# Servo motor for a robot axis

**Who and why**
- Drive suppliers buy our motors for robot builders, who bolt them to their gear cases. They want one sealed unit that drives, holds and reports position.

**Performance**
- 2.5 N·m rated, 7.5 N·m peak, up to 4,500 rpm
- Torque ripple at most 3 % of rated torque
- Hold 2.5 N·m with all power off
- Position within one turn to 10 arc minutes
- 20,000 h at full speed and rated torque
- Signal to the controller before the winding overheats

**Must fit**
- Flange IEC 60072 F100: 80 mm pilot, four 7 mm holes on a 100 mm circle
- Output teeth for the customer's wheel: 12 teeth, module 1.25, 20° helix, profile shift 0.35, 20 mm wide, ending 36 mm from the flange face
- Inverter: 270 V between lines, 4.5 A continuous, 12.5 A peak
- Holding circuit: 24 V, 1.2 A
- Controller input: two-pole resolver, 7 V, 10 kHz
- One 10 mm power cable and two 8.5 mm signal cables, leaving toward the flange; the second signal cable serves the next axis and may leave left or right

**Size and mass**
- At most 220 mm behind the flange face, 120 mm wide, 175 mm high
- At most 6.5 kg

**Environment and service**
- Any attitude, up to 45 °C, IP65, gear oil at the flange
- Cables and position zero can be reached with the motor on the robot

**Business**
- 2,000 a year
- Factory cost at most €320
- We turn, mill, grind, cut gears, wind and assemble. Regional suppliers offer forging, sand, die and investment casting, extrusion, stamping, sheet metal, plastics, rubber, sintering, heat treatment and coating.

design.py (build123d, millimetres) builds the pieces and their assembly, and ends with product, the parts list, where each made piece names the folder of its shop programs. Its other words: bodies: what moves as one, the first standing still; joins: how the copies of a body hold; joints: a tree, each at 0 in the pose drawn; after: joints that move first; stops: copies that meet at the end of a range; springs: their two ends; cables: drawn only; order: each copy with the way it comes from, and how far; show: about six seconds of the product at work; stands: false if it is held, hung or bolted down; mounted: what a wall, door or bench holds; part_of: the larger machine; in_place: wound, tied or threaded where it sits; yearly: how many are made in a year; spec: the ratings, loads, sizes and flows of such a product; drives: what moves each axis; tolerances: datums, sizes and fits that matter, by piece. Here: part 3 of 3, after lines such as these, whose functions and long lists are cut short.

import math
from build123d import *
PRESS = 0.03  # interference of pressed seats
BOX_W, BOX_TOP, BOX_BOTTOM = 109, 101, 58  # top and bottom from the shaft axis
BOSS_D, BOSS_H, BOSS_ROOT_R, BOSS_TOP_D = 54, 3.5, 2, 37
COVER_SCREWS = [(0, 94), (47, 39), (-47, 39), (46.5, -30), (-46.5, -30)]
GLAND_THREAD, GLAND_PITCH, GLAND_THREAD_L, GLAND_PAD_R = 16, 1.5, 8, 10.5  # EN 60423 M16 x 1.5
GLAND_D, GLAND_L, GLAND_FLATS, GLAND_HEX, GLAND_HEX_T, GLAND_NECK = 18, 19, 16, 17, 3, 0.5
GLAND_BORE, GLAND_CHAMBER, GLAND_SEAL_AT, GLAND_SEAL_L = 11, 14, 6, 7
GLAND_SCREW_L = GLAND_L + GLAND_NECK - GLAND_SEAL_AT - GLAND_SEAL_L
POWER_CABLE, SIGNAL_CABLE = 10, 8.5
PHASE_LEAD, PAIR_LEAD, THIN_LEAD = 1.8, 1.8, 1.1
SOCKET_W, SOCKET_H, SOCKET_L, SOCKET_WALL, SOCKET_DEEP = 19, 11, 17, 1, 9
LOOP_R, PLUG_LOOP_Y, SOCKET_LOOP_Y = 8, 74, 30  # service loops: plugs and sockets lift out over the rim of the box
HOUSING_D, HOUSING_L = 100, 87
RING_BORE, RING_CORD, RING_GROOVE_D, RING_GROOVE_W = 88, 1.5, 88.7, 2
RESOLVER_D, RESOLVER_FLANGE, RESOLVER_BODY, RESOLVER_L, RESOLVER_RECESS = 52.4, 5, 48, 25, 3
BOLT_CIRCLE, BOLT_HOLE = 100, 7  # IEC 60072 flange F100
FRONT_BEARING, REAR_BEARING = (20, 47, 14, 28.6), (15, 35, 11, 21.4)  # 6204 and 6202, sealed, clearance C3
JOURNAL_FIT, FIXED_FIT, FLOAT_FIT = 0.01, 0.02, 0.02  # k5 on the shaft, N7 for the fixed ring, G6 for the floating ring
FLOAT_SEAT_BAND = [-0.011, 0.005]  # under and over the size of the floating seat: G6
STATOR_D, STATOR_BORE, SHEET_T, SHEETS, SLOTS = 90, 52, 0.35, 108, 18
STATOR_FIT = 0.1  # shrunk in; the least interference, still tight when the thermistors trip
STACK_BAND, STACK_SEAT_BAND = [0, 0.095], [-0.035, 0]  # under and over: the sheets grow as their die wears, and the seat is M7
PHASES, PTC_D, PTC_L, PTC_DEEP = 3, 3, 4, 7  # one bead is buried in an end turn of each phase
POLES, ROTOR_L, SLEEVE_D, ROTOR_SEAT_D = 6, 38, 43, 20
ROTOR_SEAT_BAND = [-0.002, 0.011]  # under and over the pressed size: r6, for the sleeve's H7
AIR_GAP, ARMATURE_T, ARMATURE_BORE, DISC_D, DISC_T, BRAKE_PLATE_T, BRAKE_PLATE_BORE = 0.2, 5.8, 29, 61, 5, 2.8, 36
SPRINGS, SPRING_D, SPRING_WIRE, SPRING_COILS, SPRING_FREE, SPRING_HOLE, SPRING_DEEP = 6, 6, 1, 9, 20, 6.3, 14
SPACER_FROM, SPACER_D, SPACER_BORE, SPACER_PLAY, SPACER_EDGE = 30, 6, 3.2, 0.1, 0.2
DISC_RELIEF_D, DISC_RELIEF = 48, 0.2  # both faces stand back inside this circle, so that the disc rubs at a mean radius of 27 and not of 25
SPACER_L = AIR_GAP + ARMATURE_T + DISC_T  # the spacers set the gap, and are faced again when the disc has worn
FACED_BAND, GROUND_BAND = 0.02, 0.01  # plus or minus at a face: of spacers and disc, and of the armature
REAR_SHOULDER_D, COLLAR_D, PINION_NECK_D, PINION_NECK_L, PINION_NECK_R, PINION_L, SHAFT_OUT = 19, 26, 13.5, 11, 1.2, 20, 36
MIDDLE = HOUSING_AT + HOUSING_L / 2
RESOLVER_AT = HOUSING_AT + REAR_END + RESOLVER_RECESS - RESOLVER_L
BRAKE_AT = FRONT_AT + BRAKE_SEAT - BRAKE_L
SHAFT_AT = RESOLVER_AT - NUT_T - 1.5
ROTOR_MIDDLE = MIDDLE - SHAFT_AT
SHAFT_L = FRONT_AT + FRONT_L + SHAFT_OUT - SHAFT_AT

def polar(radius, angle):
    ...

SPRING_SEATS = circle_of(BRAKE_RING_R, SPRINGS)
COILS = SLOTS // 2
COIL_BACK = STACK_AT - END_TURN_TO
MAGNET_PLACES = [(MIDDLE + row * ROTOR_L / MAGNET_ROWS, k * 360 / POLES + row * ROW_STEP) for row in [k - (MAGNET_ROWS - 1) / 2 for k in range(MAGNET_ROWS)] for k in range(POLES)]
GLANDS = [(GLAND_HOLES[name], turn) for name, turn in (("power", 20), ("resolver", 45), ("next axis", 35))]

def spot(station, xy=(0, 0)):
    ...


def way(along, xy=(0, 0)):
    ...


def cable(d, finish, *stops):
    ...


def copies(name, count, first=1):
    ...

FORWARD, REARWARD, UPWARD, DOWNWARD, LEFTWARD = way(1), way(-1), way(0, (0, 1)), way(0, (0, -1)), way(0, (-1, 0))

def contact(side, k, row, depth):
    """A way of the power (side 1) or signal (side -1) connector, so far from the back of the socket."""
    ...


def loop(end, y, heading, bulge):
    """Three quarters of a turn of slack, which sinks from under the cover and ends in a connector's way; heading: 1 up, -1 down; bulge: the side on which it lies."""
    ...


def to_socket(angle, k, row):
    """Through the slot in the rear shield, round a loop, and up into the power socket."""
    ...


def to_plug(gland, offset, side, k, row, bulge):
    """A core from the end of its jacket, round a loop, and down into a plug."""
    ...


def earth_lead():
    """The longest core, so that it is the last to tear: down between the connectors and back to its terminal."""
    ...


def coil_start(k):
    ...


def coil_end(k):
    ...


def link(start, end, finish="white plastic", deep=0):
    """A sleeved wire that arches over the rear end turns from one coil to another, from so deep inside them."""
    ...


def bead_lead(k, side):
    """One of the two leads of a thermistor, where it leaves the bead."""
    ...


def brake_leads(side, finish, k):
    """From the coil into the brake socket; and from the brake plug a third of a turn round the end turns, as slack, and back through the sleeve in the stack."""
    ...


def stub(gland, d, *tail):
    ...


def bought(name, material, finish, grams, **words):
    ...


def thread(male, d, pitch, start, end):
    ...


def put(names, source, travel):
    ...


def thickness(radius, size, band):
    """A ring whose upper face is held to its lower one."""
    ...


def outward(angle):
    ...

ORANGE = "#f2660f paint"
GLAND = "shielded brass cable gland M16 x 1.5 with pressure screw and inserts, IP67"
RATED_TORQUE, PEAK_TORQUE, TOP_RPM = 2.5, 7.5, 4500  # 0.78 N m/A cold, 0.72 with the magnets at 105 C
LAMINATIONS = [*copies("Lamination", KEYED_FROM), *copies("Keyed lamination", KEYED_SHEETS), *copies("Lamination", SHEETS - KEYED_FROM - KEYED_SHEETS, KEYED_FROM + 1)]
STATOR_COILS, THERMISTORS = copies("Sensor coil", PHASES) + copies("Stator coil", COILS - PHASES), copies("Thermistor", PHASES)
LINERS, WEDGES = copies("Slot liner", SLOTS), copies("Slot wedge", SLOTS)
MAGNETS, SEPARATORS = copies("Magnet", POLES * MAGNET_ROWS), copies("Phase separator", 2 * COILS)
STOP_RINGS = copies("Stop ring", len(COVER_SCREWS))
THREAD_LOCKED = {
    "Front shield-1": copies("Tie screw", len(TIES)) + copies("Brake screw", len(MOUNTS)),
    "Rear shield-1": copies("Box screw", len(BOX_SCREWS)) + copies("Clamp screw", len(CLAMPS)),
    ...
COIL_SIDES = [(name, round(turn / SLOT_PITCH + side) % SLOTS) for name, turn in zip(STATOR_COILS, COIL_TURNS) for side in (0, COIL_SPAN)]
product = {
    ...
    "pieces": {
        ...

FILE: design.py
        "Lock washer": bought("spring lock washer M4, DIN 127 B, 4.1 x 7.6 x 0.9", "spring steel", "zinc steel", 0.22),
        "Gland body": bought(GLAND, "brass", ORANGE, 25, threads=[thread(True, GLAND_THREAD, GLAND_PITCH, -RING_GROOVE_W, -GLAND_THREAD_L), thread(False, GLAND_CHAMBER, 1, GLAND_L, GLAND_SEAL_AT + 2)]),
        "Gland screw": bought(GLAND, "brass", ORANGE, 6, threads=[thread(True, GLAND_CHAMBER, 1, 0, -GLAND_SCREW_L)]),
        "Power gland insert": bought(GLAND, "rubber NBR", "black rubber", 0.6),
        "Signal gland insert": bought(GLAND, "rubber NBR", "black rubber", 0.8),
        "Blanking plug": bought("brass blanking plug M16 x 1.5, IP67", "brass", ORANGE, 22, threads=[thread(True, GLAND_THREAD, GLAND_PITCH, -RING_GROOVE_W, -GLAND_THREAD_L)]),
        "Power socket": bought("keyed crimp socket connector, 8 ways, 4.2 mm pitch, 600 V 13 A, screw flange", "PA6 V0", "white plastic", 5),
        "Power plug": bought("keyed crimp plug connector, 8 ways, 4.2 mm pitch, 600 V 13 A, latching", "PA6 V0", "white plastic", 5),
        "Brake socket": bought("keyed crimp socket connector, 2 ways, 2.5 mm pitch, 250 V 3 A, 180 C", "PPS-GF40", "black plastic", 0.6),
        "Brake plug": bought("keyed crimp plug connector, 2 ways, 2.5 mm pitch, 250 V 3 A, 180 C, friction lock", "PPS-GF40", "black plastic", 0.4),
        "Signal socket": bought("keyed crimp socket connector, 12 ways, 2.5 mm pitch, 250 V 3 A, screw flange", "PA6 V0", "black plastic", 4),
        "Signal plug": bought("keyed crimp plug connector, 12 ways, 2.5 mm pitch, 250 V 3 A, latching", "PA6 V0", "black plastic", 4),
    },
    "bodies": {
        "frame": ["Front shield-1"],
        "rotor": ["Shaft-1", "Rotor key-1", "Rotor sleeve-1", *copies("Balancing disc", 2), *MAGNETS, "Rotor band-1", "Front bearing inner ring-1", "Rear bearing inner ring-1",
                  "Shaft shim-1", "Bearing circlip-1", "Brake hub-1", "Hub key-1", "Hub circlip-1", "Friction disc-1", "Resolver key-1", "Resolver rotor-1", "Resolver nut-1"],  # the disc also floats along its hub
        "armature": ["Armature-1"],
    },
    "joins": [
        *[[a, b, "glue"] for a, b in zip(LAMINATIONS, LAMINATIONS[1:])],  # bonding varnish
        *[[name, "Housing-1", "press"] for name in LAMINATIONS],  # shrunk in
        *[[name, part[slot], "glue"] for name, slot in COIL_SIDES for part in (LINERS, WEDGES)],  # impregnating varnish
        *[[name, LAMINATIONS[0], "glue"] for name in LINERS],  # varnished to every lamination
        *[[name, coil, "glue"] for name, coil in zip(SEPARATORS, 2 * STATOR_COILS)],
        *[[name, coil, "glue"] for name, coil in zip(THERMISTORS, STATOR_COILS)],
        ["Lead sleeve-1", LAMINATIONS[0], "press"],  # squeezed into the notch of every lamination, then varnished
        *[[name, "Shaft-1", "press"] for name in ("Rotor sleeve-1", *copies("Balancing disc", 2), "Front bearing inner ring-1", "Rear bearing inner ring-1", "Rotor key-1", "Hub key-1", "Resolver key-1")],
        *[[name, "Rotor sleeve-1", "glue"] for name in MAGNETS],
        *[["Rotor band-1", name, "glue"] for name in MAGNETS + copies("Balancing disc", 2)],  # its resin also holds the discs when they are hot
        ["Bearing circlip-1", "Shaft-1", "snap"],
        ["Hub circlip-1", "Shaft-1", "snap"],
        *[[name, "Front shield-1", "press"] for name in ("Front bearing outer ring-1", "Shaft seal-1", "Dowel-1")],
        ["Flange O-ring-1", "Front shield-1", "press"],  # stretched into its groove
        *[[name, "Rear shield-1", "press"] for name in ("Dowel-2", "Dowel-3", "Lead bush-1")],
        *[[name, "Cover gasket-1", "press"] for name in STOP_RINGS],
        ["Dowel-4", "Housing-1", "press"],  # sealed with epoxy, which also fills its pocket in the stack
        *[[name, "Housing-1", "press"] for name in copies("Drive rivet", 2)],
        *[[name, "Magnet body-1", "glue"] for name in ("Coil former-1", "Brake socket-1")],  # potting resin
        *[[name, host, "glue"] for host, names in THREAD_LOCKED.items() for name in names],
        ["Brake coil-1", "Coil former-1", "linked"],
        ["Power plug-1", "Power socket-1", "snap"],
        ["Signal plug-1", "Signal socket-1", "snap"],
        ["Brake plug-1", "Brake socket-1", "snap"],
    ],
    "joints": [
        {"name": "brake", "type": "slide", "on": "frame", "moves": "armature", "at": spot(BRAKE_AT), "axis": FORWARD, "range": [0, AIR_GAP]},
        {"name": "shaft", "type": "hinge", "on": "frame", "moves": "rotor", "at": spot(MIDDLE), "axis": FORWARD, "after": {"brake": AIR_GAP}},
    ],
    "stops": [
        {"joint": "brake", "at": 0, "between": ["Armature-1", "Friction disc-1"]},
        {"joint": "brake", "at": AIR_GAP, "between": ["Armature-1", "Magnet body-1"]},
    ],
    # Six springs of 52 N, coiled to within 10 % of that force, clamp both faces of the disc at a mean radius of 27: 5.1 N m at a friction of 0.3, and 2.9 at 0.17, or 2.6 with the weakest springs. Braked, the shaft has 0.7 degrees of play.
    # At 155 C and 21.6 V the coil pulls with 520 N across the new gap, and with 410 N at its wear limit of 0.25, against the springs' 315 N, or 347 N from the strongest. Remanence holds with 50 N at most.
    "springs": [{"copy": name, "from": ["frame", spot(BRAKE_AT + SPRING_DEEP, xy)], "to": ["armature", spot(BRAKE_AT - AIR_GAP, xy)]} for name, xy in zip(copies("Brake spring", SPRINGS), SPRING_SEATS)],
    "drives": [
        {"joint": "shaft", "by": ["Stator coil-1", "Magnet-1"], "rated": RATED_TORQUE, "peak": PEAK_TORQUE, "speed": 6 * TOP_RPM, "brake": True},
    ],

    # Rails, all fused in the robot controller, whose two-channel stop circuit cuts the first two:
    #   motor     inverter with current limit, 3 x 270 V, 3.7 A rated and 11 A peak with warm magnets; power cable, 1 mm2 cores, power plug pins 1 to 3; three coils in series a phase, in star
    #   brake     brake contactor with varistor, 24 V 0.95 A; power cable, pin 7 plus and pin 8 zero, and on through the brake plug
    #   PTC       temperature input, 2.5 V 1 mA; power cable, pins 5 and 6; three beads in series, which trip 15 K under the class of the insulation
    #   earth     power cable, ring terminal on the earth screw in the box; shields, housing and cover are screwed to it metal on metal
    #   resolver  measuring board, 7 V 10 kHz 50 mA; resolver cable, three pairs, signal plug pins 1 to 6
    #   next axis three more pairs of the resolver cable are crimped together with those of the third cable in pins 7 to 12
    "cables": [
        stub("power", POWER_CABLE, (spot(70, (12.5, 85)), way(1, (0, 0.15)))),
        stub("resolver", SIGNAL_CABLE, (spot(87, (-10, 85)), way(1, (0.1, 0.35)))),
        stub("next axis", SIGNAL_CABLE, (spot(80, (-22, 81)), way(0.6, (0.55, 0.75)))),
        *[cable(PHASE_LEAD, "black plastic", *to_plug("power", (2.2 * k - 2.2, 3), 1, k, 0, 1)) for k in range(3)],
        *[cable(THIN_LEAD, finish, *to_plug("power", (1.2 * k, 0.6), 1, k, 1, 1)) for k, finish in enumerate(("orange plastic", "orange plastic", "red plastic", "white plastic"))],
        earth_lead(),
        *[cable(PAIR_LEAD, "grey plastic", *to_plug("resolver", (2 * k - 2, 1.2), -1, 2 * k + 0.5, 0, -1)) for k in range(3)],
        *[cable(PAIR_LEAD, "grey plastic", *to_plug("resolver", (2 * k - 2, -1.2), -1, 2 * k + 0.5, 1, -1)) for k in range(3)],
        *[cable(PAIR_LEAD, "grey plastic", *to_plug("next axis", (2 * k - 2, 2), -1, 2 * k + 0.5, 1, 1)) for k in range(3)],
        *[cable(PAIR_LEAD, finish, (spot(RESOLVER_AT + 7, polar(RESOLVER_BODY / 2, 128 - 7 * k)), outward(128 - 7 * k)), *loop(contact(-1, 2 * k + 0.5, 0, 1), SOCKET_LOOP_Y, 1, -1))
          for k, finish in enumerate(("red plastic", "yellow plastic", "blue plastic"))],
        *[cable(PHASE_LEAD, "black plastic", (spot(COIL_BACK, polar(*coil_start(k))), REARWARD), *to_socket(46 + 14 * k, 2 - k, 0)) for k in range(3)],
        *[link(coil_end(k), coil_start(k + 3)) for k in range(COILS - 3)],
        *[link(coil_end(k), coil_end(k + 1)) for k in range(COILS - 3, COILS - 1)],  # star point
        *brake_leads(1, "red plastic", 2),
        *brake_leads(-1, "white plastic", 3),
        *[link(bead_lead(k, 1), bead_lead(k + 1, -1), "orange plastic", PTC_DEEP - PTC_L) for k in range(PHASES - 1)],
        *[cable(THIN_LEAD, "orange plastic", *[(spot(z, polar(*bead_lead(k, side))), REARWARD) for z in (COIL_BACK + PTC_DEEP - PTC_L, COIL_BACK)], *to_socket(67 + 1.3 * side, pin, 1))
          for k, side, pin in ((0, -1, 1), (PHASES - 1, 1, 0))],
    ],
    "order": [
        {"put": ["Front shield-1"]},
        put(["Dowel-1", "Shield O-ring-1"], REARWARD, 15),
        {"group": "rotor", "steps": [
            {"put": ["Shaft-1"]},
            put("Hub key-1", outward(0), 10),
            put("Brake hub-1", REARWARD, 150),
            put("Hub circlip-1", REARWARD, 135),
            put("Balancing disc-1", REARWARD, 120),
            put("Rotor key-1", outward(0), 10),
            put("Rotor sleeve-1", REARWARD, 115),
            put("Balancing disc-2", REARWARD, 80),
            *[put(name, outward(turn), 10) for name, (_, turn) in zip(MAGNETS, MAGNET_PLACES)],  # in a jig that is clocked by the keyways
            {"put": ["Rotor band-1"], "in_place": "wound"},
            put(["Rear bearing outer ring-1", "Rear bearing inner ring-1"], REARWARD, 60),
            put("Resolver key-1", outward(0), 10),
            {"group": "brake", "steps": [
                {"put": ["Magnet body-1"]},
                {"group": "brake coil", "steps": [{"put": ["Coil former-1"]}, {"put": ["Brake coil-1"], "in_place": "wound"}]},
                put("@brake coil", REARWARD, 25),
                put(["Brake socket-1", *copies("Brake spring", SPRINGS), *copies("Brake spacer", 3)], REARWARD, 20),
                put("Armature-1", REARWARD, 15),
                put("Friction disc-1", REARWARD, 15),
                put("Brake plate-1", REARWARD, 15),
                put(copies("Plate screw", 3), REARWARD, 25),
            ]},
            put("@brake", FORWARD, 105),  # over the pinion and onto the hub, in sight and without a press: 24 V on its socket frees the disc, and the two lead-ins centre it
            put("Bore shim-1", FORWARD, 65),
            put(["Front bearing outer ring-1", "Front bearing inner ring-1"], FORWARD, 65),
            put("Shaft shim-1", FORWARD, 50),
            put("Bearing circlip-1", FORWARD, 50),
        ]},
        put("@rotor", REARWARD, 105),  # the shield is warmed, so that the bearing slides in
        put(copies("Brake screw", 3), REARWARD, 50),
        put("Shaft seal-1", FORWARD, 45),  # over a sleeve that covers the teeth
        put("Flange O-ring-1", FORWARD, 45),
        put("Brake plug-1", REARWARD, 12),  # on the slack of its leads, while the stator is held 25 off
        {"group": "stator", "steps": [
            {"put": ["Housing-1"]},
            {"group": "wound stack", "steps": [
                {"put": [LAMINATIONS[0]]},
                *[put(name, FORWARD, 5) for name in LAMINATIONS[1:]],
                put([*LINERS, "Lead sleeve-1"], REARWARD, 50),
                put(WEDGES, REARWARD, 45),  # one stroke of the inserter draws in wedges and coils together; the end turns are formed after it
                *[{"put": [name], "in_place": "wound"} for name in STATOR_COILS],
                put(SEPARATORS[:COILS], REARWARD, 15),
                put(SEPARATORS[COILS:], FORWARD, 15),
                put(THERMISTORS, REARWARD, 10),
            ]},
            put("@wound stack", REARWARD, 85),  # with the housing at 180 C
            put("Dowel-4", LEFTWARD, 15),  # while the housing is still hot, so that its chamfer clocks the stack
            put("Rating plate-1", LEFTWARD, 10),
            put(copies("Drive rivet", 2), LEFTWARD, 10),
        ]},
        put("@stator", REARWARD, 140),
        {"group": "rear end", "steps": [
            {"put": ["Rear shield-1"]},
            put(["Dowel-2", "Shield O-ring-2", "Wave washer-1"], FORWARD, 20),
            put(["Dowel-3", "Lead bush-1"], REARWARD, 20),
        ]},
        put("@rear end", REARWARD, 60),
        put(copies("Tie screw", 4), REARWARD, 110),
        put("Resolver rotor-1", REARWARD, 35),
        put("Resolver nut-1", REARWARD, 10),
        put("Resolver stator-1", REARWARD, 35),
        put(copies("Resolver clamp", 3), REARWARD, 30),
        put(copies("Clamp screw", 3), REARWARD, 40),
        put("Box O-ring-1", REARWARD, 40),
        {"group": "box", "steps": [
            {"put": ["Connection box-1"]},
            *[step for k, name in enumerate((*copies("Gland body", len(GLANDS)), "Blanking plug-1"), 1)
              for step in ({"group": f"entry {k}", "steps": [{"put": [name]}, put(f"Gland O-ring-{k}", REARWARD, 10)]}, put(f"@entry {k}", FORWARD, 35))],
            *[step for k, insert in enumerate(("Power gland insert-1", *copies("Signal gland insert", 2)), 1) for step in (put(insert, FORWARD, 20), put(f"Gland screw-{k}", FORWARD, 15))],
        ]},
        put("@box", REARWARD, 60),
        put(copies("Box screw", 4), REARWARD, 45),
        put("Earth terminal-1", REARWARD, 25),
        put("Lock washer-1", REARWARD, 25),
        put("Earth screw-1", REARWARD, 30),
        put(["Power socket-1", "Signal socket-1"], REARWARD, 25),
        put(copies("Socket screw", 4), REARWARD, 30),
        {"put": ["Power plug-1", "Signal plug-1"], "path": [[0, 0, SOCKET_DEEP + 1], [-25, 0, 0]]},
        {"group": "gasket", "steps": [{"put": ["Cover gasket-1"]}, put(STOP_RINGS, REARWARD, 5)]},
        put("@gasket", REARWARD, 15),
        put("Cover-1", REARWARD, 15),
        put(copies("Cover screw", len(COVER_SCREWS)), REARWARD, 20),
    ],
    "show": [
        {"move": {"brake": AIR_GAP}, "seconds": 0.5},
        {"move": {"shaft": 1080}, "seconds": 2.5},
        {"move": {"shaft": 360}, "seconds": 1.5},
        {"move": {"shaft": 0}, "seconds": 1},
        {"move": {"brake": 0}, "seconds": 0.5},
    ],
    "tolerances": {  # spacers, disc and armature keep the gap of a new brake under its wear limit; rotor sleeve and stator are always tight; the rear bearing floats with little play
        "Brake spacer": thickness((SPACER_D + SPACER_BORE) / 4, SPACER_L, FACED_BAND),
        "Friction disc": thickness((DISC_D + DISC_RELIEF_D) / 4, DISC_T, FACED_BAND),
        "Armature": thickness((DISC_D + ARMATURE_BORE) / 4, ARMATURE_T, GROUND_BAND),
        "Shaft": {"features": [{"at": [-(ROTOR_SEAT_D + PRESS) / 2, 0, ROTOR_MIDDLE], "size": ROTOR_SEAT_BAND}]},
        "Rotor sleeve": {"features": [{"at": [-ROTOR_SEAT_D / 2, 0, ROTOR_L / 2], "size": "H7"}]},
        **{name: {"features": [{"at": [(STATOR_D + STATOR_FIT) / 2, 0, SHEET_T / 2], "size": STACK_BAND}]} for name in ("Lamination", "Keyed lamination")},
        "Housing": {"features": [{"at": [0, STATOR_D / 2, HOUSING_L / 2], "size": STACK_SEAT_BAND}]},
        "Rear shield": {"features": [{"at": [(REAR_BEARING[1] + FLOAT_FIT) / 2, 0, 0], "size": FLOAT_SEAT_BAND}]},
    },
    "spec": {
        "size": [SHAFT_AT + SHAFT_L + BOSS_H, BOX_W, BOX_TOP + BOX_BOTTOM],
        "grams": 5600,
        "volts": 270,
        "watts": 1180,
        "mates": [["Front shield-1", f"PCD {BOLT_CIRCLE}"]],
        "loads": [{"joint": "shaft", "newton_metres": PEAK_TORQUE}, {"on": "Shaft-1", "newtons": 1000, "way": DOWNWARD, "at": spot(SHAFT_AT + SHAFT_L - PINION_L / 2)}],
    },
}
